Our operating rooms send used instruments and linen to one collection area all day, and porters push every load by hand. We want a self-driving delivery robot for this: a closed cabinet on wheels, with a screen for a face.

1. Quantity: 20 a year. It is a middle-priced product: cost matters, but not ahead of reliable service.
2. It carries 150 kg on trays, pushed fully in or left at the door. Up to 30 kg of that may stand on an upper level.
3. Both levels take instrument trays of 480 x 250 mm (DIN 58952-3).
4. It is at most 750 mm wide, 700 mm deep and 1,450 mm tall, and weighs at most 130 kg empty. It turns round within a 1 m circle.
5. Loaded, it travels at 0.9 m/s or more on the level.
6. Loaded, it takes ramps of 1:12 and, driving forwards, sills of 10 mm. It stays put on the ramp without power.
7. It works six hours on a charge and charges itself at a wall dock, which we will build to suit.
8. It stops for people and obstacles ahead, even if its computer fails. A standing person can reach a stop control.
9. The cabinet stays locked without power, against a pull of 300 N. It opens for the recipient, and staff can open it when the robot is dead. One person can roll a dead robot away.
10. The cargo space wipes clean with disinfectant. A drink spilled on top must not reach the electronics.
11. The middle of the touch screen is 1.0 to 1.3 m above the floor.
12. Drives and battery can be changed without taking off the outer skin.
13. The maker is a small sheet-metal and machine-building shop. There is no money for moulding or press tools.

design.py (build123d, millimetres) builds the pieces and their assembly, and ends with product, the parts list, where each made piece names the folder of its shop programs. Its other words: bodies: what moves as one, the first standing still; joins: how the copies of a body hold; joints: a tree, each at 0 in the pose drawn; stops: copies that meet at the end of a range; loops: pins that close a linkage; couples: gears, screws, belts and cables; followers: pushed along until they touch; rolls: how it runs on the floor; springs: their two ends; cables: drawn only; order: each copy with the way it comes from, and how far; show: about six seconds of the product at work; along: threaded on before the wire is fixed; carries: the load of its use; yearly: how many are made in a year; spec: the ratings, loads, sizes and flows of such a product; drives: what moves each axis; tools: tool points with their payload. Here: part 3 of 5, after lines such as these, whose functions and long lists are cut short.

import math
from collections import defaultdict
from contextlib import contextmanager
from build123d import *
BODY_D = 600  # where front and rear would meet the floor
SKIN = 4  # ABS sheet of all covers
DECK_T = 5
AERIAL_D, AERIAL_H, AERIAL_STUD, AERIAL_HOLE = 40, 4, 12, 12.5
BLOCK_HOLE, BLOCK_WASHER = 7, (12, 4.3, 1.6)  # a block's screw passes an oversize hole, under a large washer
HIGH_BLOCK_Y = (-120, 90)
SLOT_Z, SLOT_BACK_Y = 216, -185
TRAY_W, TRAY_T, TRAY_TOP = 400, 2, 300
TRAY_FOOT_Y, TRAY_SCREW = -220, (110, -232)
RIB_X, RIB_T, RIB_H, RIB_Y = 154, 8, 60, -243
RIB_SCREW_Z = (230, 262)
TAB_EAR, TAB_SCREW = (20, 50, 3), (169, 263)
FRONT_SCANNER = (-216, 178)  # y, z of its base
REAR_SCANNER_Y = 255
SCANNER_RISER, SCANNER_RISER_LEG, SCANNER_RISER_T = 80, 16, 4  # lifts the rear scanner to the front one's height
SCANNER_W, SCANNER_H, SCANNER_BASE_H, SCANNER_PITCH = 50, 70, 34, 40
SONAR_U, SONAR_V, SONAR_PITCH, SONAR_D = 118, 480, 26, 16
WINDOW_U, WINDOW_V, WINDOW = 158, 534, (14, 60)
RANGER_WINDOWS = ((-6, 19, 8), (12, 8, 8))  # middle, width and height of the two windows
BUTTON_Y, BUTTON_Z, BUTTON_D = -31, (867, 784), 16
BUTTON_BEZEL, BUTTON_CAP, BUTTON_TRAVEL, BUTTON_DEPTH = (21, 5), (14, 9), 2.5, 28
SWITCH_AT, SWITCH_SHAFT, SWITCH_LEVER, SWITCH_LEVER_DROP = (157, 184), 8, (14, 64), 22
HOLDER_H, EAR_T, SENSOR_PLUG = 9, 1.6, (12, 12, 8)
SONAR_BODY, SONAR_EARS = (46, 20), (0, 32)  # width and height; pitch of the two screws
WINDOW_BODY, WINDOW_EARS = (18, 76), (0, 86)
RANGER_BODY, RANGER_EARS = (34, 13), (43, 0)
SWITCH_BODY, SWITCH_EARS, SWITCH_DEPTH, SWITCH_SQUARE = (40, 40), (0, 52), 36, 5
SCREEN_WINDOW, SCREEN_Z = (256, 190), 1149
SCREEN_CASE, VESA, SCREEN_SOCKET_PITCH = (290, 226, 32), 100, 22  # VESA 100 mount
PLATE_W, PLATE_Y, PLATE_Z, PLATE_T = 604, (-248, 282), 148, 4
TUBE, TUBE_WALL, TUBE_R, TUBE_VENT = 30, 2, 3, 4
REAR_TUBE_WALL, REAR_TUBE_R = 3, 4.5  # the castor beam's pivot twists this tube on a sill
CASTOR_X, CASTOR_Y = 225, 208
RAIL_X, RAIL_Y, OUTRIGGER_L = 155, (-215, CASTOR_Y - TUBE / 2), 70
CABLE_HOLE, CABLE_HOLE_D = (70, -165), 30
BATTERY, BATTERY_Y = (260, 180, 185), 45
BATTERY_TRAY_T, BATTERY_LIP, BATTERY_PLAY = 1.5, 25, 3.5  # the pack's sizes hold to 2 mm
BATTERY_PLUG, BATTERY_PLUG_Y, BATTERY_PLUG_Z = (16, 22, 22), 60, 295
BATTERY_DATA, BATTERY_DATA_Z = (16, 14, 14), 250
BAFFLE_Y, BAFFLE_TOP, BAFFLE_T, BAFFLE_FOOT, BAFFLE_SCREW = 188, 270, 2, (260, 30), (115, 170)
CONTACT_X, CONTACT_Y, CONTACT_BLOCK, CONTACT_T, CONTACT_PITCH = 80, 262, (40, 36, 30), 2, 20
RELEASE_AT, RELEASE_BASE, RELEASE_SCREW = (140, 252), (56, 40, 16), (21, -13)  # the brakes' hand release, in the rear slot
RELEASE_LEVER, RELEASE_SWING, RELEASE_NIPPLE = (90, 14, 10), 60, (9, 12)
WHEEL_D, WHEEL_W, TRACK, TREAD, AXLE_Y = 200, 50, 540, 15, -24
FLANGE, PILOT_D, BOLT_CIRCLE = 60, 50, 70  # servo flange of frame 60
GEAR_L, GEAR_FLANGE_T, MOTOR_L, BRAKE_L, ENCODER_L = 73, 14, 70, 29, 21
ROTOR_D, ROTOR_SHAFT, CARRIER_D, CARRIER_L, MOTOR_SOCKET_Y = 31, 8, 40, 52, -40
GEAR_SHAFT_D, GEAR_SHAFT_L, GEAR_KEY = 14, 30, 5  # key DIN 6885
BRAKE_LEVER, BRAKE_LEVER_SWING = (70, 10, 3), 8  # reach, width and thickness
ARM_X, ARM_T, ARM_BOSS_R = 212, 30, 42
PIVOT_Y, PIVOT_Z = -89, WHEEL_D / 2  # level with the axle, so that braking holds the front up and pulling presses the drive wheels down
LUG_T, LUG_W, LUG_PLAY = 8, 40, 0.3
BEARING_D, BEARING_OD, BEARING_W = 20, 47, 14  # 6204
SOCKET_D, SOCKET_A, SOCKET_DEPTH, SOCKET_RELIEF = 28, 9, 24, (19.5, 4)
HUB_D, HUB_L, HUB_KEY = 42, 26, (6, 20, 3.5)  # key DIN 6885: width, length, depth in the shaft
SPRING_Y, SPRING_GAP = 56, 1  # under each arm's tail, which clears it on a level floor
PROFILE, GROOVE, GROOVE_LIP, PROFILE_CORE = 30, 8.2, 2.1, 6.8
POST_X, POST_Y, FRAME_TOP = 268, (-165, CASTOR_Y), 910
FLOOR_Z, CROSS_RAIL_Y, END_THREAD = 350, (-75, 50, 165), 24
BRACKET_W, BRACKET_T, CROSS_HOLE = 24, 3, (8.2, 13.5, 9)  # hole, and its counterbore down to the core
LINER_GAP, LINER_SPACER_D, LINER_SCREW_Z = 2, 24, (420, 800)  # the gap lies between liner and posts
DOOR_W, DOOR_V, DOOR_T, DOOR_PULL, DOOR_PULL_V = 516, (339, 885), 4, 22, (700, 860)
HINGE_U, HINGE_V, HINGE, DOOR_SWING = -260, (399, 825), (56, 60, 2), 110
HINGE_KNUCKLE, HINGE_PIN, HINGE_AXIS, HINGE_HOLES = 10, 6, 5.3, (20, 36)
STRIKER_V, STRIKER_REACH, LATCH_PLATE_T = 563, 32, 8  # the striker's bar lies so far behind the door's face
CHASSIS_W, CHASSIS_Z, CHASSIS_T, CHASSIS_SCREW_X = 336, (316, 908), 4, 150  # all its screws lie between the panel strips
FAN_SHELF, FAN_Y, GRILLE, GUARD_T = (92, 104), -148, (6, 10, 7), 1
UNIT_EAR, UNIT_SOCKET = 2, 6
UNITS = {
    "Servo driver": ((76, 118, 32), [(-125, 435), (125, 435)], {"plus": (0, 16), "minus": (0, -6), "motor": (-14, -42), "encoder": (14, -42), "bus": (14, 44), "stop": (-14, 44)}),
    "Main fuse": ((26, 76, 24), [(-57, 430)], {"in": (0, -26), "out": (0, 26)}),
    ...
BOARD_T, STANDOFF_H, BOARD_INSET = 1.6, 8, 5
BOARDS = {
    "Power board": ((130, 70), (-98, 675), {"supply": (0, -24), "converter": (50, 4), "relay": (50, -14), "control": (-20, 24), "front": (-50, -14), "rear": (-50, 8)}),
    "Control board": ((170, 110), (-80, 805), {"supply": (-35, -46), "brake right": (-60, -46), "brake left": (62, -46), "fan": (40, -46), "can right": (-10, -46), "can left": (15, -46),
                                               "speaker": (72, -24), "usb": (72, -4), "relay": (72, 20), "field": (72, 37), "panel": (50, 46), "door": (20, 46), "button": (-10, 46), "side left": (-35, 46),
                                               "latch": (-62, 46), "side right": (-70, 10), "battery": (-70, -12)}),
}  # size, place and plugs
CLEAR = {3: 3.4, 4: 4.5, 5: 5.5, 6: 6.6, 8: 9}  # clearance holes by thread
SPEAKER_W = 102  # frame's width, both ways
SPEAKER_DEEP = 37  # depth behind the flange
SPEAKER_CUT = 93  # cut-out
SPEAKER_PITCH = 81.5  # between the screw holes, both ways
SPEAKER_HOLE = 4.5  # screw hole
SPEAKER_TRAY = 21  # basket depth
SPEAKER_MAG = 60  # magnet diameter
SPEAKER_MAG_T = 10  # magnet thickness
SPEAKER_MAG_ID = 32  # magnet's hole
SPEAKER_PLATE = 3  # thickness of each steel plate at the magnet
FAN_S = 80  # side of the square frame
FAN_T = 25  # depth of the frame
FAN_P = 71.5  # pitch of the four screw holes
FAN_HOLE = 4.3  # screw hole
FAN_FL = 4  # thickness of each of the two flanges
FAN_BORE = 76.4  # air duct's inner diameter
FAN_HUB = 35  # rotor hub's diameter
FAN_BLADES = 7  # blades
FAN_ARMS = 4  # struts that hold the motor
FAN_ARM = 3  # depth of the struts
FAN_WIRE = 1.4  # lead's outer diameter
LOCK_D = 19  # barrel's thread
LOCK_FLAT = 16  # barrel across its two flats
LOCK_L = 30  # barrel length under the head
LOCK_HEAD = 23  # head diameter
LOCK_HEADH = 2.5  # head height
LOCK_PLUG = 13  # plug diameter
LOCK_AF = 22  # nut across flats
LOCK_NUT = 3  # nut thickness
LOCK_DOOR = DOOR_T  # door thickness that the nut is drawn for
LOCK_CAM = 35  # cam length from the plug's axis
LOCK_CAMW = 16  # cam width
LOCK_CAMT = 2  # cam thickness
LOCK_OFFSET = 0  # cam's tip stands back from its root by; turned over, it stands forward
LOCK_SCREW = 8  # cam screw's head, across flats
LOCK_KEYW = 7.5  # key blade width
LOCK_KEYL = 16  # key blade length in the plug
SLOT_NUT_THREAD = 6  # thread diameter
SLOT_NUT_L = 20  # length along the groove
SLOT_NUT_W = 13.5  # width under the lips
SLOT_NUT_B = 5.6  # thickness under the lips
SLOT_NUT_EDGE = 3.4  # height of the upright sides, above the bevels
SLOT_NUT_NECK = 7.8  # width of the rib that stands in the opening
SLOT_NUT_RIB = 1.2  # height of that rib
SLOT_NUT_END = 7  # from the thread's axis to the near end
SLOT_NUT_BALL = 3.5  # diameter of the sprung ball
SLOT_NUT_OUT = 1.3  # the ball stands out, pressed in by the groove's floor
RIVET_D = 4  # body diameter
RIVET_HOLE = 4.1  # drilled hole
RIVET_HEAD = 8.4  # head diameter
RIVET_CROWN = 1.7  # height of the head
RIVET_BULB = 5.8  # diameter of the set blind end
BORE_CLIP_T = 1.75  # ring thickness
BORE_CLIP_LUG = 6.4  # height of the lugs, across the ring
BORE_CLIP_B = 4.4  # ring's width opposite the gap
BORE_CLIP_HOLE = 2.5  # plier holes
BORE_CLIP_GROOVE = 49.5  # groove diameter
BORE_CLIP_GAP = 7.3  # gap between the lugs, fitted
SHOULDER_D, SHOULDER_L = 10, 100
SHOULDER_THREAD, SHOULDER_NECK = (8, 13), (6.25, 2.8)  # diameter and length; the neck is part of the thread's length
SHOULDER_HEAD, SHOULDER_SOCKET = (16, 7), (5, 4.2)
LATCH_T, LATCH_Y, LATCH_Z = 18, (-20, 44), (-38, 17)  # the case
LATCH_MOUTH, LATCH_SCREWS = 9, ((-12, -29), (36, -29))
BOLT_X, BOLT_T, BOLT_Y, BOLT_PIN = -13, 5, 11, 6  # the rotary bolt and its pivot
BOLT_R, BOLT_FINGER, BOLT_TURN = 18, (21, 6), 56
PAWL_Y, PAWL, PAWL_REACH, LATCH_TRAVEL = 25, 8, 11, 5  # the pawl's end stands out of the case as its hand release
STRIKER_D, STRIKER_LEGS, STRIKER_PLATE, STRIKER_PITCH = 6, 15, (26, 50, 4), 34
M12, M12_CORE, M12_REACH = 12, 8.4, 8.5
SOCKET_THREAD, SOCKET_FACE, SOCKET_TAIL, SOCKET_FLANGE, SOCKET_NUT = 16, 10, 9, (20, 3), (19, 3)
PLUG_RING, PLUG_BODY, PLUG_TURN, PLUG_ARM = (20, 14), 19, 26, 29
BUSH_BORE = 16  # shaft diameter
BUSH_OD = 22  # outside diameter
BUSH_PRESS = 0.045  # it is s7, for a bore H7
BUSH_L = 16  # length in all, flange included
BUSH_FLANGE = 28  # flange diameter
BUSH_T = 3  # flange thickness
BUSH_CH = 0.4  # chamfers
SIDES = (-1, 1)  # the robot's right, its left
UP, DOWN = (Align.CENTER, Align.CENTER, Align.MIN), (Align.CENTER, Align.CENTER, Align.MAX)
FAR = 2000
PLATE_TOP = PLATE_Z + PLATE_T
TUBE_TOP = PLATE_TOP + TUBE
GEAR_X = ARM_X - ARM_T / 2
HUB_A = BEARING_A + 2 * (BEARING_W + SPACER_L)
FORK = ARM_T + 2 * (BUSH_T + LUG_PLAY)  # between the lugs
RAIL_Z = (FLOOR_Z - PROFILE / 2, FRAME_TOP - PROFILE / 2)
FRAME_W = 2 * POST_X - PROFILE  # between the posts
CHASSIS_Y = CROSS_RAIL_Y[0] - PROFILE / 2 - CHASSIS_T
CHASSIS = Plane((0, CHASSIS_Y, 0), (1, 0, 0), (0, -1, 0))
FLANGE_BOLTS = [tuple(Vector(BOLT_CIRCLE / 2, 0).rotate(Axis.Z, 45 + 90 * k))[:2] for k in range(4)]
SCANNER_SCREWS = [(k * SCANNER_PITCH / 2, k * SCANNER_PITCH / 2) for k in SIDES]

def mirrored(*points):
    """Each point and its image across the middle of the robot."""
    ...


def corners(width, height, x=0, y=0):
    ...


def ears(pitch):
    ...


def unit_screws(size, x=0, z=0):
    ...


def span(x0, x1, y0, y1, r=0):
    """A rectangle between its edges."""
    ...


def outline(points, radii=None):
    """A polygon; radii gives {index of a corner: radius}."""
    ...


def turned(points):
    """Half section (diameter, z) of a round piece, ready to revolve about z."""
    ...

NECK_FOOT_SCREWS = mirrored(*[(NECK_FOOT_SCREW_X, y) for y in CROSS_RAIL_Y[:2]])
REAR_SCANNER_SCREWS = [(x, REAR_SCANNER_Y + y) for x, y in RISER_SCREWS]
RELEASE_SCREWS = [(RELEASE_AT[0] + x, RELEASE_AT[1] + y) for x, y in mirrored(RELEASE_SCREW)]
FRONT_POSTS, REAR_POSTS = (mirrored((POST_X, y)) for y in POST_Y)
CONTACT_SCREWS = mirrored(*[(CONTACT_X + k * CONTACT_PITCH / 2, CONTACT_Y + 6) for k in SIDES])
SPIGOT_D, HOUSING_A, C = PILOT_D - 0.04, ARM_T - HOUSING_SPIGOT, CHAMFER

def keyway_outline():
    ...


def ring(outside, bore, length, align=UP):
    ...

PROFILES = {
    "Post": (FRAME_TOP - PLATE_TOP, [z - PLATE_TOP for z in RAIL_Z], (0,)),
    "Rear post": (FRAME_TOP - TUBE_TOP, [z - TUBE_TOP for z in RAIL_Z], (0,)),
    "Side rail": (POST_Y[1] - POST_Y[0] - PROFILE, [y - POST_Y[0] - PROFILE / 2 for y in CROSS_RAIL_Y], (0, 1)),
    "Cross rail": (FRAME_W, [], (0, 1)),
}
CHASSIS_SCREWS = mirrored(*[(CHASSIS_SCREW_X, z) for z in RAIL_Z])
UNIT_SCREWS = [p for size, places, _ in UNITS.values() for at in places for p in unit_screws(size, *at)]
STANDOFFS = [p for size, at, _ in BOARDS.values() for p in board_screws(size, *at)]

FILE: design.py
def make_speaker_frame():
    a, b = SPEAKER_CUT / 2 - 1.5, min(SPEAKER_MAG / 2 + 3, SPEAKER_CUT / 2 - 2)
    with BuildPart() as frame:
        with BuildSketch(Plane.XZ):  # 0.8 mm sheet, pressed to a bowl
            with BuildLine():
                Polyline((0, -SPEAKER_TRAY), (b, -SPEAKER_TRAY), (a + 0.9, 0), (a + 0.9, 0.8), (a, 0.8), (b - 0.9, -SPEAKER_TRAY + 0.8), (0, -SPEAKER_TRAY + 0.8), close=True)
            make_face()
        revolve(axis=Axis.Z)
        with PolarLocations((a + b) / 2, 4):
            with Locations((0, 0, -SPEAKER_TRAY * 0.48)):
                Box(12, SPEAKER_CUT * 0.42, SPEAKER_TRAY * 0.5, mode=Mode.SUBTRACT)  # windows behind the cone
        with BuildSketch():
            with BuildSketch(mode=Mode.PRIVATE) as rounds:
                Circle(SPEAKER_W / 2)
                with GridLocations(SPEAKER_PITCH, SPEAKER_PITCH, 2, 2):
                    Circle(SPEAKER_HOLE)
            make_hull(rounds.sketch.edges())
            Circle(a, mode=Mode.SUBTRACT)
            with GridLocations(SPEAKER_PITCH, SPEAKER_PITCH, 2, 2):
                Circle(SPEAKER_HOLE / 2, mode=Mode.SUBTRACT)
        extrude(amount=0.8)
        with Locations((0, 0, -SPEAKER_TRAY), (0, 0, -SPEAKER_TRAY - SPEAKER_PLATE - SPEAKER_MAG_T)):
            Cylinder(SPEAKER_MAG / 2 - 1, SPEAKER_PLATE, align=(Align.CENTER, Align.CENTER, Align.MAX))
        with Locations((0, 0, -SPEAKER_TRAY)):
            Cylinder(SPEAKER_MAG_ID / 2 - 2, SPEAKER_DEEP - SPEAKER_TRAY, align=(Align.CENTER, Align.CENTER, Align.MAX))  # the pole
    return frame.part


def make_speaker_magnet():
    with BuildPart() as magnet:
        with Locations((0, 0, -SPEAKER_TRAY - SPEAKER_PLATE)):
            Cylinder(SPEAKER_MAG / 2, SPEAKER_MAG_T, align=(Align.CENTER, Align.CENTER, Align.MAX))
            Cylinder(SPEAKER_MAG_ID / 2, SPEAKER_MAG_T, align=(Align.CENTER, Align.CENTER, Align.MAX), mode=Mode.SUBTRACT)
        chamfer(magnet.edges().filter_by(GeomType.CIRCLE), 0.5)
    return magnet.part


def make_speaker_cone():
    a, c, low, roll = SPEAKER_CUT / 2 - 1.5, SPEAKER_MAG_ID / 2 - 1.4, -SPEAKER_TRAY + 2.5, 0.08 * SPEAKER_W
    with BuildPart() as cone:
        with BuildSketch(Plane.XZ):  # edge, half-round roll, cone and dust cap: one curve drawn twice, 0.4 mm apart
            with BuildLine():
                for z in (0.8, 1.2):
                    Line((a + 1.5, z), (a - 0.5, z))
                    ThreePointArc((a - 0.5, z), (a - 0.5 - roll / 2, z + 0.35 * roll), (a - 0.5 - roll, z))
                    Line((a - 0.5 - roll, z), (c, low + z))
                    ThreePointArc((c, low + z), (c / 2, low + z + 0.26 * c), (0, low + z + 0.35 * c))
                Line((a + 1.5, 0.8), (a + 1.5, 1.2))
                Line((0, low + 0.35 * c + 0.8), (0, low + 0.35 * c + 1.2))
            make_face()
        revolve(axis=Axis.Z)
        with BuildSketch(Plane.XY.offset(0.8)):  # the card ring that holds the edge down
            Circle(SPEAKER_W / 2 - 0.5)
            Circle(a + 0.5, mode=Mode.SUBTRACT)
            with GridLocations(SPEAKER_PITCH, SPEAKER_PITCH, 2, 2):
                Circle(SPEAKER_HOLE, mode=Mode.SUBTRACT)
        extrude(amount=1.2)
    return cone.part


def make_speaker_terminals():
    inner = SPEAKER_MAG / 2 - 0.9
    long = min(SPEAKER_CUT / 2 - 0.8, SPEAKER_MAG / 2 + 8) - inner  # so that the tags pass the cut-out
    with BuildPart() as terminals:
        with Locations((0, -inner, -SPEAKER_TRAY)):
            Box(10, 2.8, 1, align=(Align.CENTER, Align.MAX, Align.MAX))  # fibre board under the bowl's floor
        with Locations((-3, -inner, -SPEAKER_TRAY - 1), (3, -inner, -SPEAKER_TRAY - 1)):
            Box(2.4, long, 0.5, align=(Align.CENTER, Align.MAX, Align.MAX))
    return terminals.part


def make_fan_frame():
    with BuildPart() as frame:
        with BuildSketch(Plane.XY, Plane.XY.offset(FAN_T - FAN_FL)):
            RectangleRounded(FAN_S, FAN_S, (FAN_S - FAN_P) * 0.42)
        extrude(amount=FAN_FL)
        with Locations((0, 0, FAN_T / 2)):
            Cylinder(FAN_S / 2 - 0.2, FAN_T)
            Cylinder(FAN_BORE / 2, FAN_T, mode=Mode.SUBTRACT)
        with Locations((0, 0, FAN_ARM / 2)):
            Cylinder(FAN_HUB / 2, FAN_ARM)  # motor's base, with the circuit board inside
        reach = (FAN_BORE + 1 - FAN_HUB) / 2 + 1
        for k in range(FAN_ARMS):
            with Locations(Location((0, 0, 0), (0, 0, 360 / FAN_ARMS * k - 90)) * Location((FAN_HUB / 2 - 1 + reach / 2, 0, FAN_ARM / 2))):
                Box(reach, 2 * FAN_WIRE + 1.4, FAN_ARM)
        with Locations(*[(x, y, FAN_T / 2) for x in (-FAN_P / 2, FAN_P / 2) for y in (-FAN_P / 2, FAN_P / 2)]):
            Cylinder(FAN_HOLE / 2 + 1.7, FAN_T)  # closed corners bear the screws
            Cylinder(FAN_HOLE / 2, FAN_T, mode=Mode.SUBTRACT)
        with Locations((0, -FAN_HUB / 2 + 1 - FAN_S / 2, FAN_WIRE / 2)):
            Box(2 * FAN_WIRE + 0.1, FAN_S, FAN_WIRE + 0.1, mode=Mode.SUBTRACT)  # the leads' channel, out through the flange
    return frame.part

def make_fan_rotor():
    low, high = FAN_ARM + 0.4, FAN_T - 0.5
    tall, tip = high - low - 0.8, FAN_BORE / 2 - 0.012 * FAN_S - 0.1
    with BuildPart() as blade:
        for r, lean in ((FAN_HUB / 2 - 0.6, 48), (tip + 2, 28)):
            c, s = math.cos(math.radians(lean)), math.sin(math.radians(lean))
            half = tall / s / 2 * 0.94
            with BuildSketch(Plane((r, 0, (low + high) / 2), (0, c, s), (1, 0, 0))):
                with BuildLine():
                    ThreePointArc((-half, 0), (0, half * 0.14 + 0.5 + FAN_S / 150), (half, 0))
                    ThreePointArc((half, 0), (0, half * 0.14), (-half, 0))
                make_face()
        loft()
        with Locations((0, 0, (low + high) / 2)):
            Cylinder(tip, high - low, mode=Mode.INTERSECT)
    with BuildPart() as rotor:
        with Locations((0, 0, (low + high) / 2)):
            Cylinder(FAN_HUB / 2, high - low)
        fillet(rotor.edges().group_by(Axis.Z)[-1], FAN_HUB * 0.04)
        for k in range(FAN_BLADES):
            add(blade.part.rotate(Axis.Z, 360 / FAN_BLADES * k))
    return rotor.part


def make_lock_barrel():
    with BuildPart() as barrel:
        Cylinder(LOCK_D / 2, LOCK_L, align=(Align.CENTER, Align.CENTER, Align.MAX))
        Box(LOCK_D, LOCK_FLAT, 2 * LOCK_L, mode=Mode.INTERSECT)
        Cylinder(LOCK_HEAD / 2, LOCK_HEADH, align=(Align.CENTER, Align.CENTER, Align.MIN))
        chamfer(barrel.edges().group_by(Axis.Z)[-1], 0.4 * LOCK_HEADH)
        Cylinder(LOCK_PLUG / 2 + 0.05, 3 * LOCK_L, mode=Mode.SUBTRACT)
    return barrel.part


def make_lock_plug():
    root = -LOCK_L - 0.2  # the cam's near side
    with BuildPart() as plug:
        with Locations((0, 0, LOCK_HEADH)):
            Cylinder(LOCK_PLUG / 2, LOCK_HEADH + LOCK_L + 0.2, align=(Align.CENTER, Align.CENTER, Align.MAX))
            Box(2.3, LOCK_KEYW + 0.3, 2 * LOCK_KEYL + 1, mode=Mode.SUBTRACT)  # keyway
        with BuildSketch(Plane.XY.offset(root - LOCK_CAMT)):
            Circle(LOCK_CAMW / 2)
            Rectangle(LOCK_CAMW / 2 + 4, LOCK_CAMW, align=(Align.MIN, Align.CENTER))
        extrude(amount=LOCK_CAMT)
        with Locations((LOCK_CAMW / 2 + 2, 0, root)):  # the step of an offset cam
            Box(LOCK_CAMT, LOCK_CAMW, LOCK_OFFSET + LOCK_CAMT, align=(Align.MIN, Align.CENTER, Align.MAX))
        with Locations((LOCK_CAMW / 2 + 2, 0, root - LOCK_OFFSET)):
            Box(LOCK_CAM - LOCK_CAMW / 2 - 2, LOCK_CAMW, LOCK_CAMT, align=(Align.MIN, Align.CENTER, Align.MAX))
        fillet(plug.edges().filter_by(Axis.Z).group_by(Axis.X)[-1], 3)
        with BuildSketch(Plane.XY.offset(root - 5.5)):
            RegularPolygon(LOCK_SCREW / 2, 6, major_radius=False)
        extrude(amount=5.5 - LOCK_CAMT)  # the cam's screw
    return plug.part


def make_lock_nut():
    with BuildPart() as nut:
        with BuildSketch(Plane.XY.offset(-LOCK_DOOR - LOCK_NUT)):
            RegularPolygon(LOCK_AF / 2, 6, major_radius=False)
            Circle(LOCK_D / 2 + 0.05, mode=Mode.SUBTRACT)
        extrude(amount=LOCK_NUT)
    return nut.part


def make_slot_nut():
    low = SLOT_NUT_W / 2 - (SLOT_NUT_B - SLOT_NUT_EDGE)  # half the width of the underside, between 45 degree bevels
    with BuildPart() as nut:
        with BuildSketch(Plane.YZ.offset(-SLOT_NUT_END)):
            with BuildLine():
                Polyline((-SLOT_NUT_W / 2, 0), (-SLOT_NUT_W / 2, -SLOT_NUT_EDGE), (-low, -SLOT_NUT_B), (low, -SLOT_NUT_B), (SLOT_NUT_W / 2, -SLOT_NUT_EDGE), (SLOT_NUT_W / 2, 0),
                         (SLOT_NUT_NECK / 2, 0), (SLOT_NUT_NECK / 2, SLOT_NUT_RIB), (-SLOT_NUT_NECK / 2, SLOT_NUT_RIB), (-SLOT_NUT_NECK / 2, 0), close=True)
            make_face()
        extrude(amount=SLOT_NUT_L)
        with Locations((SLOT_NUT_L - SLOT_NUT_END - SLOT_NUT_BALL / 2 - 0.6, 0, SLOT_NUT_BALL / 2 - SLOT_NUT_B - SLOT_NUT_OUT)):
            Sphere(SLOT_NUT_BALL / 2)  # the sprung ball presses on the groove's floor, so the nut stays where it is put
        Cylinder(SLOT_NUT_THREAD / 2, 4 * SLOT_NUT_B, mode=Mode.SUBTRACT)
    return nut.part


def make_blind_rivet(grip):
    """As set, with the broken mandrel in it."""
    with BuildPart() as rivet:
        revolve(turned([(0, RIVET_CROWN), (RIVET_HEAD, RIVET_CROWN), (RIVET_HEAD, 0), (RIVET_D, 0), (RIVET_D, -grip), (RIVET_BULB - 1, -grip), (RIVET_BULB, -grip - 0.4 * RIVET_D),
                        (RIVET_D, -grip - RIVET_D), (0, -grip - RIVET_D)]))
        fillet(rivet.edges().group_by(Axis.Z)[-1], 0.8 * RIVET_CROWN)
    return rivet.part


def make_bore_circlip():
    outer = BORE_CLIP_GROOVE / 2  # it presses on the groove's floor
    reach, across = outer - BORE_CLIP_LUG + BORE_CLIP_HOLE, BORE_CLIP_GAP / 2 + BORE_CLIP_HOLE  # a plier hole from the middle of the ring, and of the gap
    turn = math.asin(across / reach)
    with BuildPart() as ring:
        with BuildSketch() as flat:
            Circle(outer + BORE_CLIP_B)
            with Locations((0, -0.2 * BORE_CLIP_B)):
                Circle(outer - 0.8 * BORE_CLIP_B, mode=Mode.SUBTRACT)  # off centre: the ring thins towards its lugs
            with Locations(Location((0, 0, 0), (0, 0, math.degrees(turn)))):
                with Locations((-BORE_CLIP_GAP / 4, -outer)):
                    Rectangle(2 * BORE_CLIP_HOLE + BORE_CLIP_GAP / 2, 2 * BORE_CLIP_LUG)
            mirror(about=Plane.YZ)
            Circle(outer, mode=Mode.INTERSECT)
            Rectangle(BORE_CLIP_GAP, 2 * outer, align=(Align.CENTER, Align.MAX), mode=Mode.SUBTRACT)
            fillet(flat.vertices(), 0.2 * BORE_CLIP_B)
            with Locations(*[(side * across, -reach * math.cos(turn)) for side in (-1, 1)]):
                Circle(BORE_CLIP_HOLE / 2, mode=Mode.SUBTRACT)  # for the pliers
        extrude(amount=BORE_CLIP_T)
    return ring.part


def make_shoulder_screw():
    """The shoulder's end lies on z = 0, and the thread points down."""
    (thread, length), (neck, relief), (head, height), (flats, depth) = SHOULDER_THREAD, SHOULDER_NECK, SHOULDER_HEAD, SHOULDER_SOCKET
    top = SHOULDER_L + height
    with BuildPart() as screw:
        revolve(turned([(0, -length), (thread, -length), (thread, -relief), (neck, -relief), (neck, 0), (SHOULDER_D, 0), (SHOULDER_D, SHOULDER_L), (head, SHOULDER_L), (head, top), (0, top)]))
        chamfer(screw.edges().group_by(Axis.Z)[0] + screw.edges().group_by(Axis.Z)[-1], 0.7)
        with BuildSketch(Plane.XY.offset(top)):
            RegularPolygon(flats / 2, 6, major_radius=False)
        extrude(amount=-depth, mode=Mode.SUBTRACT)
    return screw.part


def make_pivot_bush():
    with BuildPart() as bush:
        with Locations((0, 0, BUSH_T - BUSH_L)):
            Cylinder((BUSH_OD + BUSH_PRESS) / 2, BUSH_L, align=(Align.CENTER, Align.CENTER, Align.MIN))
        Cylinder(BUSH_FLANGE / 2, BUSH_T, align=(Align.CENTER, Align.CENTER, Align.MIN))
        Cylinder(BUSH_BORE / 2, 3 * BUSH_L, mode=Mode.SUBTRACT)
        rims = bush.edges().filter_by(GeomType.CIRCLE).group_by(Axis.Z)
        chamfer(rims[0] + rims[-1], BUSH_CH)
    return bush.part


def make_grommet(hole, panel):
    lip, bore = hole + 7, hole - 6
    with BuildPart() as grommet:
        revolve(turned([(bore, -3), (hole - 1, -3), (hole + 2, 0), (hole, 0), (hole, panel), (lip, panel), (lip, panel + 2), (bore, panel + 2)]))
        fillet(grommet.edges().group_by(Axis.Z)[-1], 0.8)
    return grommet.part


MOTOR_A = -GEAR_L - MOTOR_L
BRAKE_A = MOTOR_A - BRAKE_L
ENCODER_A = BRAKE_A - ENCODER_L
BRAKE_LEVER_A = (MOTOR_A + BRAKE_A) / 2
MOTOR_SOCKETS = {"motor": MOTOR_A + 18, "brake": BRAKE_A + 14, "encoder": ENCODER_A + 11}


def servo_flange(a):
    return Plane.XY.offset(a) * span(-FLANGE / 2, FLANGE / 2, -FLANGE / 2, FLANGE / 2, 6)


def motor_socket(name, size):
    return Plane.XY.offset(MOTOR_SOCKETS[name] - size / 2) * span(MOTOR_SOCKET_Y, -20, -size / 2, size / 2, 2)


def make_gearbox_housing():
    with BuildPart() as housing:
        revolve(turned([(17, 3), (SPIGOT_D - 1, 3), (SPIGOT_D, 2.5), (SPIGOT_D, 0), (FLANGE - 2, 0), (FLANGE - 2, -GEAR_L), (0, -GEAR_L), (0, 0), (17, 0)]))
        extrude(servo_flange(0), -GEAR_FLANGE_T)
        extrude(servo_flange(-GEAR_L), 18)
        with Locations(*FLANGE_BOLTS):
            Cylinder(5 / 2, GEAR_FLANGE_T, align=DOWN, mode=Mode.SUBTRACT)  # M5
        revolve(turned([(0, 0), (17, 0), (17, -2), (CARRIER_D + 0.4, -2), (CARRIER_D + 0.4, -GEAR_L), (0, -GEAR_L)]), mode=Mode.SUBTRACT)
    return housing.part


def make_gearbox_output():
    d = GEAR_SHAFT_D - 0.02
    with BuildPart() as output:
        revolve(turned([(0, GEAR_SHAFT_L), (d - 1, GEAR_SHAFT_L), (d, GEAR_SHAFT_L - 0.5), (d, SOCKET_A - 0.2), (16.8, SOCKET_A - 0.2), (16.8, -2.2), (CARRIER_D, -2.2), (CARRIER_D, -CARRIER_L),
                        (ROTOR_SHAFT + 0.4, -CARRIER_L), (ROTOR_SHAFT + 0.4, 14 - CARRIER_L), (0, 14 - CARRIER_L)]))
        with BuildSketch(Plane((GEAR_SHAFT_D / 2 - 3, 0, GEAR_SHAFT_L - 10.5), (0, 0, 1), (1, 0, 0))):
            SlotOverall(20, GEAR_KEY - 0.03)
        extrude(amount=GEAR_KEY)
    return output.part


def make_motor_stator():
    with BuildPart() as stator:
        extrude(servo_flange(-GEAR_L), -MOTOR_L)
        extrude(motor_socket("motor", 18), 18)
        Hole(ROTOR_SHAFT / 2 + 0.05)
        with Locations((0, 0, -GEAR_L - MOTOR_L / 2)):
            Cylinder(ROTOR_D / 2 + 0.5, MOTOR_L - 14, mode=Mode.SUBTRACT)
    return stator.part


def make_motor_rotor():
    front, rear = -GEAR_L - 7.2, MOTOR_A + 7.2
    with BuildPart() as rotor:
        revolve(turned([(0, 13.8 - CARRIER_L), (ROTOR_SHAFT, 13.8 - CARRIER_L), (ROTOR_SHAFT, front), (ROTOR_D, front), (ROTOR_D, rear), (ROTOR_SHAFT, rear), (ROTOR_SHAFT, ENCODER_A + 4), (0, ENCODER_A + 4)]))
    return rotor.part


def make_motor_brake():
    with BuildPart() as brake:
        revolve(turned([(ROTOR_SHAFT + 0.4, MOTOR_A), (FLANGE - 3, MOTOR_A), (FLANGE - 3, BRAKE_A), (ROTOR_SHAFT + 0.4, BRAKE_A)]))
        extrude(motor_socket("brake", 12), 12)
        with Locations(*[(0, k * FLANGE / 2, BRAKE_LEVER_A) for k in SIDES]):
            Cylinder(5.1 / 2, 12, rotation=(90, 0, 0), mode=Mode.SUBTRACT)  # for the release lever's pins
    return brake.part


def make_brake_lever():
    """A stirrup that lifts the brake's armature; it points to the rear."""
    reach, width, t = BRAKE_LEVER
    with BuildPart() as lever:
        with BuildSketch(Plane.XY.offset(BRAKE_LEVER_A)):
            Circle(FLANGE / 2 + t)
            Circle(FLANGE / 2, mode=Mode.SUBTRACT)
            add(span(-width / 2, FLANGE, -FLANGE, FLANGE), mode=Mode.INTERSECT)
            add(span(FLANGE / 2 + 1, reach + width / 2, -width / 2, width / 2))
        extrude(amount=width / 2, both=True)
        with Locations(*[(0, k * (FLANGE / 2 - 1.5), BRAKE_LEVER_A) for k in SIDES]):
            Cylinder(5 / 2, 6, rotation=(90, 0, 0))
        with Locations((reach, 0, BRAKE_LEVER_A)):
            Cylinder(5.2 / 2, width, mode=Mode.SUBTRACT)  # for the Bowden cable
    return lever.part


def make_release_base():
    (width, depth, height), (d, length) = RELEASE_BASE, RELEASE_NIPPLE
    with BuildPart() as base:
        with BuildSketch():
            RectangleRounded(width, depth, 5)
            with Locations(*mirrored(RELEASE_SCREW)):
                Circle(CLEAR[4] / 2, mode=Mode.SUBTRACT)
        extrude(amount=height)
        Cylinder(d / 2, length, align=DOWN)  # the cable's adjuster
        with Locations((0, 0, height)):
            Cylinder(10.1 / 2, 12, align=DOWN, mode=Mode.SUBTRACT)
    return base.part


def make_release_lever():
    (length, width, t), top = RELEASE_LEVER, RELEASE_BASE[2]
    with BuildPart() as lever:
        with BuildSketch(Plane.XY.offset(top + 3)):
            with Locations((length / 2, 0)):
                SlotCenterToCenter(length, width)
        extrude(amount=t)
        fillet(lever.edges().group_by(Axis.Z)[-1], 3)
        revolve(turned([(0, top + 3), (width, top + 3), (width, top + 0.1), (10, top + 0.1), (10, top - 11.9), (0, top - 11.9)]))
    return lever.part


def make_motor_encoder():
    bore = ROTOR_SHAFT + 0.4
    with BuildPart() as encoder:
        revolve(turned([(0, ENCODER_A + 3), (bore, ENCODER_A + 3), (bore, BRAKE_A), (52, BRAKE_A), (52, ENCODER_A + 2), (48, ENCODER_A), (0, ENCODER_A)]))
        extrude(motor_socket("encoder", 14), 14)
    return encoder.part


RIM_D = WHEEL_D - 2 * TREAD
RIM_A = (TRACK / 2 - WHEEL_W / 2 - GEAR_X, TRACK / 2 + WHEEL_W / 2 - GEAR_X)


def make_wheel_centre():
    (inner, outer), web = RIM_A, HUB_A + 4
    with BuildPart() as centre:
        revolve(turned([(BEARING_D + 1, HUB_A), (HUB_D, HUB_A), (HUB_D, web), (RIM_D - 14, web), (RIM_D - 12, inner), (RIM_D, inner), (RIM_D, outer), (RIM_D - 12, outer),
                        (RIM_D - 14, web + 8), (HUB_D, web + 8), (HUB_D, HUB_A + HUB_L), (BEARING_D, HUB_A + HUB_L), (BEARING_D, HUB_A + 0.5)]))
        extrude(span(0, BEARING_D / 2 + 2.8, -HUB_KEY[0] / 2, HUB_KEY[0] / 2), HUB_A + HUB_L, mode=Mode.SUBTRACT)
    return centre.part


def make_wheel_tread():
    with BuildPart() as tread:
        revolve(turned([(RIM_D, RIM_A[0]), (WHEEL_D, RIM_A[0]), (WHEEL_D, RIM_A[1]), (RIM_D, RIM_A[1])]))
        fillet(tread.edges().filter_by(GeomType.CIRCLE).group_by(SortBy.RADIUS)[-1], 5)
    return tread.part


def make_wheel_key():
    with BuildPart() as key:
        extrude(keyway_outline(), HUB_KEY[0])
    return key.part


def make_battery():
    width, _, height = BATTERY
    with BuildPart() as battery:
        Box(*BATTERY, align=UP)
        fillet(battery.edges(), 4)
        with Locations((0, 0, BATTERY_PLUG_Z - PLATE_TOP - BATTERY_TRAY_T)):
            with GridLocations(width, 2 * BATTERY_PLUG_Y, 2, 2):
                Box(*BATTERY_PLUG)  # keyed plugs: the load's in front, the charger's behind
        with Locations((-width / 2, -BATTERY_PLUG_Y, BATTERY_DATA_Z - PLATE_TOP - BATTERY_TRAY_T)):
            Box(*BATTERY_DATA)  # CAN socket
        with Locations(*[(k * width / 3, y, height) for k in SIDES for y in (-55, 55)]):
            Box(60, 45, 30, align=DOWN, mode=Mode.SUBTRACT)
        with Locations(*[(k * width / 3, 0, height - 7) for k in SIDES]):
            Cylinder(5, BATTERY[1] - 20, rotation=(90, 0, 0))  # sunk handles
    return battery.part


def make_scanner_base():
    with BuildPart() as base:
        extrude(span(-SCANNER_W / 2, SCANNER_W / 2, -SCANNER_W / 2, SCANNER_W / 2, 2), SCANNER_BASE_H)
        chamfer(base.edges().group_by(Axis.Z)[-1], 1.5)
        revolve(turned([(0, SCANNER_BASE_H), (34, SCANNER_BASE_H), (38, SCANNER_H - 8), (0, SCANNER_H - 8)]))
        with Locations(*SCANNER_SCREWS):
            Cylinder(3 / 2, 8, align=UP, mode=Mode.SUBTRACT)  # M3
    return base.part


def make_scanner_cap():
    with BuildPart() as cap:
        extrude(Plane.XY.offset(SCANNER_H - 8) * span(2 - SCANNER_W / 2, SCANNER_W / 2 - 2, 2 - SCANNER_W / 2, SCANNER_W / 2 - 2, 8), 8)
        fillet(cap.edges().group_by(Axis.Z)[-1], 3)
    return cap.part


EAR_Z = -SKIN - HOLDER_H  # the sensors' origin lies on the outer face of their wall


def sensor_case(body, pitch, front=-SKIN):
    """Case, screw ears and the socket of a sensor that sits in a holder."""
    with BuildPart() as case:
        with BuildSketch(Plane.XY.offset(EAR_Z)):
            Rectangle(*body)
            RectangleRounded(pitch[0] + 7, pitch[1] + 7, 3)
            with Locations(*ears(pitch)):
                Circle(3.2 / 2, mode=Mode.SUBTRACT)
        extrude(amount=-EAR_T)
        with Locations((0, 0, EAR_Z)):
            Box(*body, front - EAR_Z, align=UP)
        with Locations((0, 0, EAR_Z - EAR_T)):
            Box(*SENSOR_PLUG, align=DOWN)
    return case.part


def make_sonar():
    with BuildPart() as sonar:
        add(sensor_case(SONAR_BODY, SONAR_EARS, EAR_Z + 2))
        with Locations(*[(u, v, EAR_Z + 2) for u, v in ears((SONAR_PITCH, 0))]):
            Cylinder(SONAR_D / 2 - 2, -EAR_Z - 3, align=UP)
    return sonar.part


def make_sonar_can():
    return ring(SONAR_D, SONAR_D - 4, -EAR_Z - 2)


def make_window_sensor():
    with BuildPart() as sensor:
        add(sensor_case(WINDOW_BODY, WINDOW_EARS))
        with BuildSketch(Plane.XY.offset(-SKIN)):
            RectangleRounded(WINDOW[0] - 0.6, WINDOW[1] - 0.6, 2)
        extrude(amount=SKIN - 1)
    return sensor.part


def make_ranger():
    with BuildPart() as ranger:
        add(sensor_case(RANGER_BODY, RANGER_EARS))
        for u, width, height in RANGER_WINDOWS:
            with BuildSketch(Plane((u, 0, -SKIN))):
                RectangleRounded(width - 0.6, height - 0.6, 1)
            extrude(amount=SKIN - 0.5)
    return ranger.part


def make_main_switch():
    with BuildPart() as switch:
        add(sensor_case(SWITCH_BODY, SWITCH_EARS))
        with Locations((0, 0, EAR_Z)):
            Box(*SWITCH_BODY, SWITCH_DEPTH + SKIN + EAR_Z, align=DOWN)
        with Locations((0, 0, -SKIN)):
            Cylinder(SWITCH_SHAFT / 2 + 0.05, 22, align=DOWN, mode=Mode.SUBTRACT)
        with Locations((0, 0, -SKIN - 14)):  # room for the contact rotor
            Cylinder(SWITCH_SHAFT + 0.2, 8, align=DOWN, mode=Mode.SUBTRACT)
    return switch.part


def make_switch_spindle():
    with BuildPart() as spindle:
        foot, shoulder = -SKIN - 21.9, -SKIN - 14.1
        revolve(turned([(0, foot), (2 * SWITCH_SHAFT, foot), (2 * SWITCH_SHAFT, shoulder), (SWITCH_SHAFT, shoulder), (SWITCH_SHAFT, 0.5), (0, 0.5)]))
        Box(SWITCH_SQUARE, SWITCH_SQUARE, 7, align=UP)
    return spindle.part


def make_switch_lever():
    with BuildPart() as lever:
        with BuildSketch(Plane.XY.offset(0.5)):
            with Locations((0, -SWITCH_LEVER_DROP)):  # it hangs from its spindle
                RectangleRounded(*SWITCH_LEVER, 4)
        extrude(amount=10)
        fillet(lever.edges().group_by(Axis.Z)[-1], 2.5)
        Box(SWITCH_SQUARE - 0.06, SWITCH_SQUARE - 0.06, 7, align=UP, mode=Mode.SUBTRACT)  # pushed onto the spindle's square
    return lever.part


def make_button_body():
    (d, height), bore = BUTTON_BEZEL, BUTTON_CAP[0] + 0.2
    with BuildPart() as body:
        revolve(turned([(0, -3), (bore, -3), (bore, height), (d - 3, height), (d, height - 2), (d, 0), (BUTTON_D, 0), (BUTTON_D, -15), (BUTTON_D - 2, -15), (BUTTON_D - 2, -BUTTON_DEPTH), (0, -BUTTON_DEPTH)]))
    return body.part


def make_button_cap():
    with BuildPart() as cap:
        revolve(turned([(0, BUTTON_TRAVEL - 3), (BUTTON_CAP[0], BUTTON_TRAVEL - 3), BUTTON_CAP, (0, BUTTON_CAP[1])]))
        fillet(cap.edges().group_by(Axis.Z)[-1], 2)
    return cap.part


def hexagon_nut(flats, bore, height):
    with BuildPart() as nut:
        with BuildSketch():
            RegularPolygon(flats / 2, 6, major_radius=False)
            Circle(bore / 2, mode=Mode.SUBTRACT)
        extrude(amount=height)
    return nut.part


def make_aerial():
    with BuildPart() as aerial:
        revolve(turned([(0, AERIAL_H), (AERIAL_D - 6, AERIAL_H), (AERIAL_D, 1), (AERIAL_D, 0), (AERIAL_STUD, 0), (AERIAL_STUD, -DECK_T - 6), (0, -DECK_T - 6)]))
    return aerial.part


def make_screen_case():
    depth = SCREEN_CASE[2]
    with BuildPart() as case:
        with BuildSketch():
            RectangleRounded(*SCREEN_CASE[:2], 6)
        extrude(amount=-depth)
        with Locations((0, 0, -depth)):
            with GridLocations(SCREEN_SOCKET_PITCH, 0, 3, 1):
                Box(18, 14, 8, align=DOWN)  # sockets for video, touch (USB) and supply
            with GridLocations(VESA, VESA, 2, 2):
                Cylinder(4 / 2, 9, align=UP, mode=Mode.SUBTRACT)  # M4
    return case.part


def make_screen_glass():
    with BuildPart() as glass:
        with BuildSketch():
            RectangleRounded(SCREEN_WINDOW[0] - 2, SCREEN_WINDOW[1] - 2, 1)
        extrude(amount=SKIN - 1.5)
    return glass.part


def make_reed_switch():
    with BuildPart() as reed:
        Box(28, 8, 7, align=UP)
    return reed.part


def hinge_leaf(side, knuckles):
    """One leaf, toward that side of the pin, with its knuckles between the given places along y."""
    width, length, t = HINGE
    with BuildPart() as leaf:
        with BuildSketch():
            add(span(side * (HINGE_KNUCKLE / 2 + 0.5), side * width / 2, -length / 2, length / 2, 1))
            add([span(0, side * HINGE_KNUCKLE, *ends) for ends in knuckles])
            with Locations(*[(side * HINGE_HOLES[0], k * HINGE_HOLES[1] / 2) for k in SIDES]):
                Circle(RIVET_HOLE / 2, mode=Mode.SUBTRACT)
        extrude(amount=t)
        for start, end in knuckles:
            with Locations((0, (start + end) / 2, HINGE_AXIS)):
                Cylinder(HINGE_KNUCKLE / 2, end - start, rotation=(90, 0, 0))
    return leaf.part


def make_hinge_fixed_leaf():
    length = HINGE[1]
    with BuildPart() as leaf:
        add(hinge_leaf(-1, [(-length / 2, -length / 4), (length / 4, length / 2)]))
        with Locations((0, 0, HINGE_AXIS)):
            Cylinder(HINGE_PIN / 2, length, rotation=(90, 0, 0))
    return leaf.part


def make_hinge_moving_leaf():
    with BuildPart() as leaf:
        add(hinge_leaf(1, [(0.2 - HINGE[1] / 4, HINGE[1] / 4 - 0.2)]))
        with Locations((0, 0, HINGE_AXIS)):
            Cylinder(HINGE_PIN / 2 + 0.05, HINGE[1], rotation=(90, 0, 0), mode=Mode.SUBTRACT)
    return leaf.part


BOLT_JAW = STRIKER_D / 2 + 0.05  # the bolt's faces lie so far to each side of the striker's middle
PAWL_Z = (BOLT_JAW - 0.2 - PAWL, BOLT_JAW - 0.2)


def make_latch_body():
    """Its back lies on the latch plate at x = 0, and its mouth opens toward the door."""
    half, front = LATCH_MOUTH / 2, LATCH_Z[1]
    mouth = [(half, -half), (half, front - 7), (half + 3, front)]
    with BuildPart() as body:
        with BuildSketch(Plane.YZ):
            add(span(*LATCH_Y, *LATCH_Z, 3))
            add(outline(mouth + [(-y, z) for y, z in mouth[::-1]]), mode=Mode.SUBTRACT)
            with Locations(*LATCH_SCREWS):
                Circle(CLEAR[6] / 2, mode=Mode.SUBTRACT)
        extrude(amount=-LATCH_T)
        with BuildSketch(Plane.YZ.offset(BOLT_X)):
            with Locations((BOLT_Y, 0)):
                Circle(BOLT_FINGER[0] + 3)
                Circle(BOLT_PIN / 2, mode=Mode.SUBTRACT)
        extrude(amount=BOLT_T / 2 + 0.1, both=True, mode=Mode.SUBTRACT)
        extrude(Plane.YZ.offset(-2) * span(PAWL_Y, PAWL_Y + PAWL + LATCH_TRAVEL, PAWL_Z[0] - 0.1, PAWL_Z[1] + 0.1), -LATCH_T, mode=Mode.SUBTRACT)
    return body.part


def make_latch_bolt():
    """A fork round the striker, which the pawl keeps from turning. Let go, it springs open; the striker turns it back as the door shuts."""
    (reach, width), hub = BOLT_FINGER, BOLT_Y - BOLT_JAW
    with BuildPart() as bolt:
        with BuildSketch(Plane.YZ):
            with Locations((BOLT_Y, 0)):
                Circle(BOLT_R)
            add(span(-FAR, FAR, BOLT_JAW, LATCH_Z[1] - 2), mode=Mode.INTERSECT)
            add(span(BOLT_Y - reach, BOLT_Y, -BOLT_JAW - width, -BOLT_JAW, 1))
            with Locations((BOLT_Y, 0)):
                Circle(hub)
                Circle(BOLT_PIN / 2 + 0.05, mode=Mode.SUBTRACT)
        extrude(amount=BOLT_T / 2, both=True)
    return bolt.part


def make_latch_pawl():
    with BuildPart() as pawl:
        extrude(Plane.YZ.offset(-2.1) * span(PAWL_Y, PAWL_Y + PAWL, *PAWL_Z), 2.1 - LATCH_T - PAWL_REACH)
    return pawl.part


def make_striker():
    """A loop of round bar, welded into its plate; about the middle of the bar that the bolt holds."""
    (width, height, t), x, bend = STRIKER_PLATE, STRIKER_LEGS / 2, STRIKER_D / 2 + 1
    foot = STRIKER_REACH - DOOR_T - t
    with BuildPart() as striker:
        with BuildLine(Plane.XZ) as loop:
            FilletPolyline((-x, foot), (-x, 0), (x, 0), (x, foot), radius=bend)
        with BuildSketch(Plane((-x, 0, foot))):
            Circle(STRIKER_D / 2)
        sweep(path=loop.line)
        with BuildSketch(Plane.XY.offset(foot)):
            RectangleRounded(width, height, 4)
            with GridLocations(0, STRIKER_PITCH, 1, 2):
                Circle(RIVET_HOLE / 2, mode=Mode.SUBTRACT)
        extrude(amount=t)
    return striker.part


def make_latch_socket():
    """Its flange lies behind the wall, below z = 0."""
    (flange, t), floor = SOCKET_FLANGE, SOCKET_FACE - M12_REACH - 0.5
    with BuildPart() as socket:
        revolve(turned([(0, -SOCKET_TAIL), (SOCKET_THREAD, -SOCKET_TAIL), (SOCKET_THREAD, -t), (flange, -t), (flange, 0), (SOCKET_THREAD, 0), (SOCKET_THREAD, SOCKET_FACE),
                        (M12, SOCKET_FACE), (M12, floor), (M12_CORE, floor), (M12_CORE, SOCKET_FACE - 0.5), (0, SOCKET_FACE - 0.5)]))
    return socket.part


def make_latch_plug():
    """Its thread begins at z = 0, and its cable leaves toward +x."""
    (grip, top), bore = PLUG_RING, M12_CORE + 0.3
    with BuildPart() as plug:
        revolve(turned([(0, M12_REACH), (bore, M12_REACH), (bore, 0), (M12, 0), (M12, M12_REACH), (grip, M12_REACH), (grip, top), (PLUG_BODY, top), (PLUG_BODY, PLUG_TURN + PLUG_BODY / 2 + 1),
                        (0, PLUG_TURN + PLUG_BODY / 2 + 1)]))
        fillet(plug.edges().group_by(Axis.Z)[-1], 2)
        with BuildSketch(Plane.YZ):
            with Locations((0, PLUG_TURN)):
                Circle(PLUG_BODY / 2 - 1.5)
        extrude(amount=PLUG_ARM)
    return plug.part


def make_unit(name, fins=0):
    """A unit of the electronics plate: foot with screw holes, case and sockets."""
    size, _, sockets = UNITS[name]
    with BuildPart() as unit:
        with BuildSketch():
            RectangleRounded(size[0], size[1] + 22, 3)
            with Locations(*unit_screws(size)):
                Circle(CLEAR[4] / 2, mode=Mode.SUBTRACT)
        extrude(amount=UNIT_EAR)
        extrude(span(-size[0] / 2, size[0] / 2, -size[1] / 2, size[1] / 2, 3), size[2])
        if fins:
            with Locations((0, 0, size[2])):
                with GridLocations(7, 0, fins, 1):
                    Box(4, size[1], 5, align=DOWN, mode=Mode.SUBTRACT)
        with Locations(*[(u, v, size[2] - 5) for u, v in sockets.values()]):
            Box(16, 12, UNIT_SOCKET + 5, align=UP)
    return unit.part


# ---- Standard parts
HEADS = {
    "ISO4762": {3: (5.5, 3), 4: (7, 4), 5: (8.5, 5), 6: (10, 6), 8: (13, 8)},
    "ISO7380": {4: (7.6, 2.2), 6: (10.5, 3.3), 8: (14, 4.4)},
    "ISO7045": {3: (5.6, 2.4)},
    "TAPPING": {2.9: (5.5, 2.4), 4.2: (8, 3.5)},
}


def make_screw(standard, d, length):
    width, height = HEADS[standard][d]
    with BuildPart() as screw:
        Cylinder(width / 2, height, align=UP)
        fillet(screw.edges().group_by(Axis.Z)[-1], height * (0.1 if standard == "ISO4762" else 0.8))
        Cylinder(d / 2, length, align=DOWN)
        with BuildSketch(Plane.XY.offset(height)):
            RegularPolygon(0.3 * d, 6, major_radius=False)
        extrude(amount=-height / 2, mode=Mode.SUBTRACT)
    return screw.part


def make_hexagon_bolt(flats, height, d, length):
    with BuildPart() as bolt:
        with BuildSketch():
            RegularPolygon(flats / 2, 6, major_radius=False)
        extrude(amount=height)
        Cylinder(d / 2, length, align=DOWN)
    return bolt.part


def rod(d, length):
    with BuildPart() as part:
        Cylinder(d / 2, length, align=UP)
    return part.part


def make_clinch_nut():
    with BuildPart() as nut:
        revolve(turned([(4, -0.9), (5.4, -0.9), (5.4, 0), (7.9, 0), (7.9, 2), (4, 2)]))
    return nut.part


# ---- Places of all copies, in the order of assembly
AT, BODIES, JOINS, ORDER, SCREWS = defaultdict(list), defaultdict(list, frame=[]), [], [], {}
OPEN = [ORDER]  # the step lists of the groups that are being built
X, Y, Z = Vector(1, 0, 0), Vector(0, 1, 0), Vector(0, 0, 1)
FLIP = Rot(180, 0, 0)
SIDE_NAMES = {-1: "right", 1: "left"}
SCREW_NAMES = {"ISO4762": "Cap screw", "ISO7380": "Button screw", "ISO7045": "Pan screw", "TAPPING": "Tapping screw"}


def numbers(vector):
    return [round(v, 4) + 0 for v in vector]


def point(place, *local):
    return (place * Pos(*local)).position


def way(place, local=Z):
    return point(place, *local) - place.position


def facing(at, outward, along=None):
    return Plane(origin=at, x_dir=along, z_dir=outward).location


def handed(side):
    """Half a turn about z for the robot's right."""
    return Rot(0, 0, 90 - 90 * side)


def put(piece, place, body=None):
    AT[piece].append(place)
    name = f"{piece}-{len(AT[piece])}"
    if body:
        BODIES[body].append(name)
    return name


def step(names, start, travel):
    OPEN[-1].append({"put": names, "from": numbers(start), "travel": travel})
    return names


def fit(piece, places, start=Z, travel=60, body=None, join=None):
    """Puts in a copy at each place; start is the way it comes from, in its own axes; join is (the other copies, how)."""
    places = places if isinstance(places, list) else [places]
    names, batches = [put(piece, place, body) for place in places], defaultdict(list)
    for name, place in zip(names, places):
        batches[tuple(numbers(way(place, start)))].append(name)
        if join:
            JOINS.extend([name, other, join[1]] for other in join[0])
    for direction, batch in batches.items():
        step(batch, direction, travel)
    return names


def fit_unit(pieces, place, start=Z, travel=60):
    """The pieces of a bought unit, as {piece: body}, go in together."""
    return step([put(piece, place, body) for piece, body in pieces.items()], way(place, start), travel)


def screw(standard, d, length, places, body=None, travel=None):
    # Screws and rods go into metal threads with medium threadlocker, which is no piece here
    name = f"{SCREW_NAMES[standard]} {'' if standard == 'TAPPING' else 'M'}{d}x{length}"
    SCREWS[name] = (standard, d, length)
    return fit(name, places, Z, travel or length + 5, body)


def block_screws(places):
    """Into fixing blocks. Their holes are oversize, so the bonded blocks may stand a millimetre off."""
    fit("Block washer", places, Z, 20)
    screw("TAPPING", 4.2, 19, [place * Pos(0, 0, BLOCK_WASHER[2]) for place in places])


@contextmanager
def group(name, *moves):
    """What is built inside this block goes in as one; the moves lead from its place outward."""
    OPEN.append([])
    yield
    ORDER.append({"group": name, "steps": OPEN.pop()})
    OPEN[-1].append({"put": ["@" + name], "path": [numbers(move) for move in moves]})


def through_doorway(names, *moves):
    """The last step comes in at the rear; the moves lead from its place to the doorway."""
    ORDER[-1] = {"put": names, "path": [numbers(move) for move in (*moves, BODY_D * Y)]}


def below_plate(points):
    return [Pos(x, y, PLATE_Z) * FLIP for x, y in points]


# Chassis, welded
plate = fit("Base plate", Pos(0, 0, PLATE_Z))
rails = fit("Base rail", [Pos(s * RAIL_X, 0, PLATE_TOP + TUBE / 2) for s in SIDES], join=(plate, "weld"))
for s, rail in zip(SIDES, rails):
    for piece, y in (("Outrigger", PIVOT_Y), ("Post bearer", POST_Y[0] - (PROFILE + TUBE) / 2 - 2)):
        fit(piece, Pos(s * (RAIL_X + TUBE / 2), y, PLATE_TOP + TUBE / 2) * handed(s), join=([*plate, rail], "weld"))
    fit("Strap pad", Pos(s * RAIL_X, BATTERY_Y, TUBE_TOP), join=([rail], "weld"))
    fit("Spring pad", Pos(s * ARM_X, SPRING_Y, PLATE_TOP) * handed(s), join=([*plate, rail], "weld"))
for piece, y in (("Cross tube", PIVOT_Y), ("Rear tube", CASTOR_Y)):
    fit(piece, Pos(0, y, PLATE_TOP + TUBE / 2), join=(plate + rails, "weld"))
battery_tray = fit("Battery tray", Pos(0, BATTERY_Y, PLATE_TOP), join=(plate, "weld"))
PIVOTS = {SIDE_NAMES[s]: facing((s * ARM_X, PIVOT_Y, PIVOT_Z), -s * X, Z) for s in SIDES} | {"rear": facing((0, CASTOR_Y, PIVOT_Z), -Y, Z)}  # z runs toward the pin's head, x up

lugs = fit("Pivot lug", [pivot * Pos(0, 0, k * (FORK + LUG_T) / 2) * Rot(0, 0, -90) for pivot in PIVOTS.values() for k in SIDES], -Y, join=(plate, "weld"))
fit("Lug bridge", Pos(0, CASTOR_Y, PLATE_Z - LUG_T), X, join=(plate + lugs[-2:], "weld"))  # tacked between the rear lugs, then welded round with them; 4 mm fillets clear the beam
tail_rings = [fit("Rebound ring", place, join=(plate, "glue")) for place in below_plate(mirrored((ARM_X, SPRING_Y)))]
fit("Grommet", [Pos(x, y, PLATE_Z) for x, y in mirrored(CABLE_HOLE)], join=(plate, "snap"))
fit("Battery cushion", [facing((0, BATTERY_Y + k * (BATTERY[1] / 2 + BATTERY_PLAY), PLATE_TOP + 0.6 * BATTERY_LIP), -k * Y, X) for k in SIDES], Z, join=(battery_tray, "glue"))
fit("Rear baffle", Pos(), Z, 150)
screw("ISO7380", 4, 6, [Pos(x, y, PLATE_TOP + BAFFLE_T) for x, y in mirrored(BAFFLE_SCREW)])

# Upper frame. A face of a profile has z outward and x along the groove.
CHASSIS_FACES = [facing((x, CHASSIS_Y + CHASSIS_T, z), -Y, X) for x, z in CHASSIS_SCREWS]
NECK_FACES = [Pos(x, y, FRAME_TOP) for x, y in NECK_FOOT_SCREWS]
BRACKET_FACES = [facing((x, y, FRAME_TOP - PROFILE), -Z, Y) for x, y in mirrored(*[(POST_X, y) for y in HIGH_BLOCK_Y])]
LINER_FACES = [facing((x, POST_Y[1], z), -x * X, Z) for x, z in mirrored(*[(FRAME_W / 2, z) for z in LINER_SCREW_Z])]


def bar(piece, place, start):
    """A profile, with the slot nuts that slide into it from its nearer end."""
    length = PROFILES[piece][0]
    with group(f"{piece.lower()} {len(AT[piece]) + 1}", start):
        fit(piece, place)
        for face in CHASSIS_FACES + NECK_FACES + BRACKET_FACES + LINER_FACES:
            at = (place.inverse() * face).position
            if abs(math.hypot(at.X, at.Y) - PROFILE / 2) < 0.01 and 0 < at.Z < length:
                end = way(place) * (1 if at.Z > length / 2 else -1)
                step([put("Slot nut", face * Pos(0, 0, -GROOVE_LIP))], end, length / 2 + 20)


def end_screws(faces):
    """Through one profile into the core of the next; the heads bear on the core."""
    screw("ISO4762", 8, 40, [face * Pos(0, 0, -CROSS_HOLE[2]) for face in faces])


with group("upper frame", 250 * Z):
    for z, places in zip(RAIL_Z, (CROSS_RAIL_Y[::2], CROSS_RAIL_Y)):  # the battery passes between the lower two
        with group(f"ring at {z:.0f}", 100 * Z):
            for y in places:
                bar("Cross rail", facing((-FRAME_W / 2, y, z), X, Y), 60 * Z)
            for s in SIDES:
                bar("Side rail", facing((s * POST_X, POST_Y[0] + PROFILE / 2, z), Y, s * Z), 60 * s * X)
                end_screws([facing((s * (POST_X + PROFILE / 2), y, z), s * X) for y in places])
    for piece, places, foot, out in (("Post", FRONT_POSTS, PLATE_TOP, -Y), ("Rear post", REAR_POSTS, TUBE_TOP, Y)):
        for x, y in places:
            bar(piece, Pos(x, y, foot) * handed(out.Y), 60 * out)
            end_screws([facing(Vector(x, y, z) + out * PROFILE / 2, out) for z in RAIL_Z])
    fit("Shell bracket", [Pos(face.position) * handed(math.copysign(1, face.position.X)) for face in BRACKET_FACES], -Z)
    screw("ISO7380", 6, 10, [face * Pos(0, 0, BRACKET_T) for face in BRACKET_FACES])
screw("ISO7380", 8, 25, below_plate(FRONT_POSTS))
screw("ISO7380", 8, 20, [Pos(x, y, TUBE_TOP - REAR_TUBE_WALL) * FLIP for x, y in REAR_POSTS], travel=60)  # from inside the tube, which they thus can't crush

JOINTS, STOPS, COUPLES, FOLLOWERS, SPRINGS, DRIVES, ROLLING = [], [], [], [], [], [], []


def joint(name, on, at, axis, kind="hinge", **more):
    JOINTS.append({"name": name, "type": kind, "on": on, "moves": name, "at": numbers(at), "axis": numbers(axis), **more})


# The brakes' hand release needs no power. Pulled, it stands out of the rear slot, and its switch keeps the drives off.
RELEASE = Pos(*RELEASE_AT, PLATE_TOP)
release = fit_unit({"Release base": None, "Release lever": "brake release"}, RELEASE)
screw("ISO4762", 4, 20, [Pos(x, y, PLATE_TOP + RELEASE_BASE[2]) for x, y in RELEASE_SCREWS])
joint("brake release", "frame", RELEASE.position, Z, range=[0, RELEASE_SWING], holds_by=release[::-1])
COUPLES += [{"follows": "right brake", "drive": "brake release", "ratio": BRAKE_LEVER_SWING / RELEASE_SWING, "cable": True},
            {"follows": "left brake", "drive": "right brake", "ratio": 1, "cable": True}]

# Scanners and charging contacts
SCANNERS = [Pos(0, *FRONT_SCANNER), Pos(0, REAR_SCANNER_Y, FRONT_SCANNER[1]) * handed(-1)]
fit("Scanner mount", Pos(0, FRONT_SCANNER[0], PLATE_TOP))
fit_unit({"Scanner": None, "Scanner cap": None}, SCANNERS[0], Z, 100)
screw("ISO4762", 3, 35, below_plate([(u, v + FRONT_SCANNER[0]) for u, v in SCANNER_SCREWS]))
with group("rear scanner", 100 * Y):
    fit("Scanner riser", Pos(0, REAR_SCANNER_Y, PLATE_TOP))
    fit_unit({"Scanner": None, "Scanner cap": None}, SCANNERS[1])
    screw("ISO4762", 3, 10, [SCANNERS[1] * Pos(u, v, -SCANNER_RISER_T) * FLIP for u, v in SCANNER_SCREWS], travel=30)
screw("TAPPING", 4.2, 19, below_plate(REAR_SCANNER_SCREWS))
with group("scanner slot", -150 * Y):
    tray = fit("Slot tray", Pos())
    fit("Clinch nut", [Pos(x, y, PLATE_TOP + TRAY_T) for x, y in mirrored(TRAY_SCREW)], Z, 5, join=(tray, "press"))
    fit("Clinch nut", facing((TAB_SCREW[0], SLOT_BACK_Y + TRAY_T, TAB_SCREW[1]), Y), Z, 5, join=(tray, "press"))
    for s in SIDES:
        rib = fit("Slot rib", Pos(s * RIB_X, SLOT_BACK_Y, SLOT_Z), -Y)
        screw("TAPPING", 2.9, 9.5, [facing((s * RIB_X, SLOT_BACK_Y + TRAY_T, z), Y) for z in RIB_SCREW_Z])
    fit("Rib mask", facing((RIB_X - RIB_T / 2, (SLOT_BACK_Y + RIB_Y) / 2 - 3, SLOT_Z + RIB_H / 2), -X, Y), join=(rib, "glue"))
screw("ISO7380", 4, 8, below_plate(mirrored(TRAY_SCREW)))
CONTACTS = [Pos(s * CONTACT_X, CONTACT_Y, PLATE_TOP) for s in SIDES]
fit("Contact block", CONTACTS)
screw("TAPPING", 4.2, 19, below_plate(CONTACT_SCREWS))
fit("Charging contact", CONTACTS)
screw("TAPPING", 4.2, 19, [place * Pos(k * CONTACT_PITCH / 2, -6, CONTACT_BLOCK[2] + CONTACT_T) for place in CONTACTS for k in SIDES])

# Electronics plate
FAN = Pos(0, FAN_Y, CHASSIS_Z[0] + CHASSIS_T + FAN_T) * Rot(0, 180, 0)  # it blows upward
BOARD_Z = STANDOFF_H - CHASSIS_T
with group("electronics", -250 * Y):
    chassis = fit("Electronics plate", Pos())
    fit("Standoff", [CHASSIS.location * Pos(x, z, -CHASSIS_T) for x, z in STANDOFFS], -Z, 20, join=(chassis, "press"))
    fit_unit({"Fan frame": None, "Fan rotor": None}, FAN, -Z)
    fit("Fan guard", FAN, -Z)
    screw("ISO4762", 4, 30, [FAN * Pos(u, v, -GUARD_T) * FLIP for u, v in corners(FAN_P, FAN_P)])
    for unit, (_, places, _) in UNITS.items():
        fit(unit, [CHASSIS.location * Pos(*at) for at in places])
    screw("ISO7380", 4, 6, [CHASSIS.location * Pos(x, z, UNIT_EAR) for x, z in UNIT_SCREWS])
    for board, (_, at, _) in BOARDS.items():
        fit(board, CHASSIS.location * Pos(*at, BOARD_Z))
    screw("ISO7045", 3, 6, [CHASSIS.location * Pos(x, z, BOARD_Z + BOARD_T) for x, z in STANDOFFS])
screw("ISO7380", 6, 10, [face * Pos(0, 0, CHASSIS_T) for face in CHASSIS_FACES])
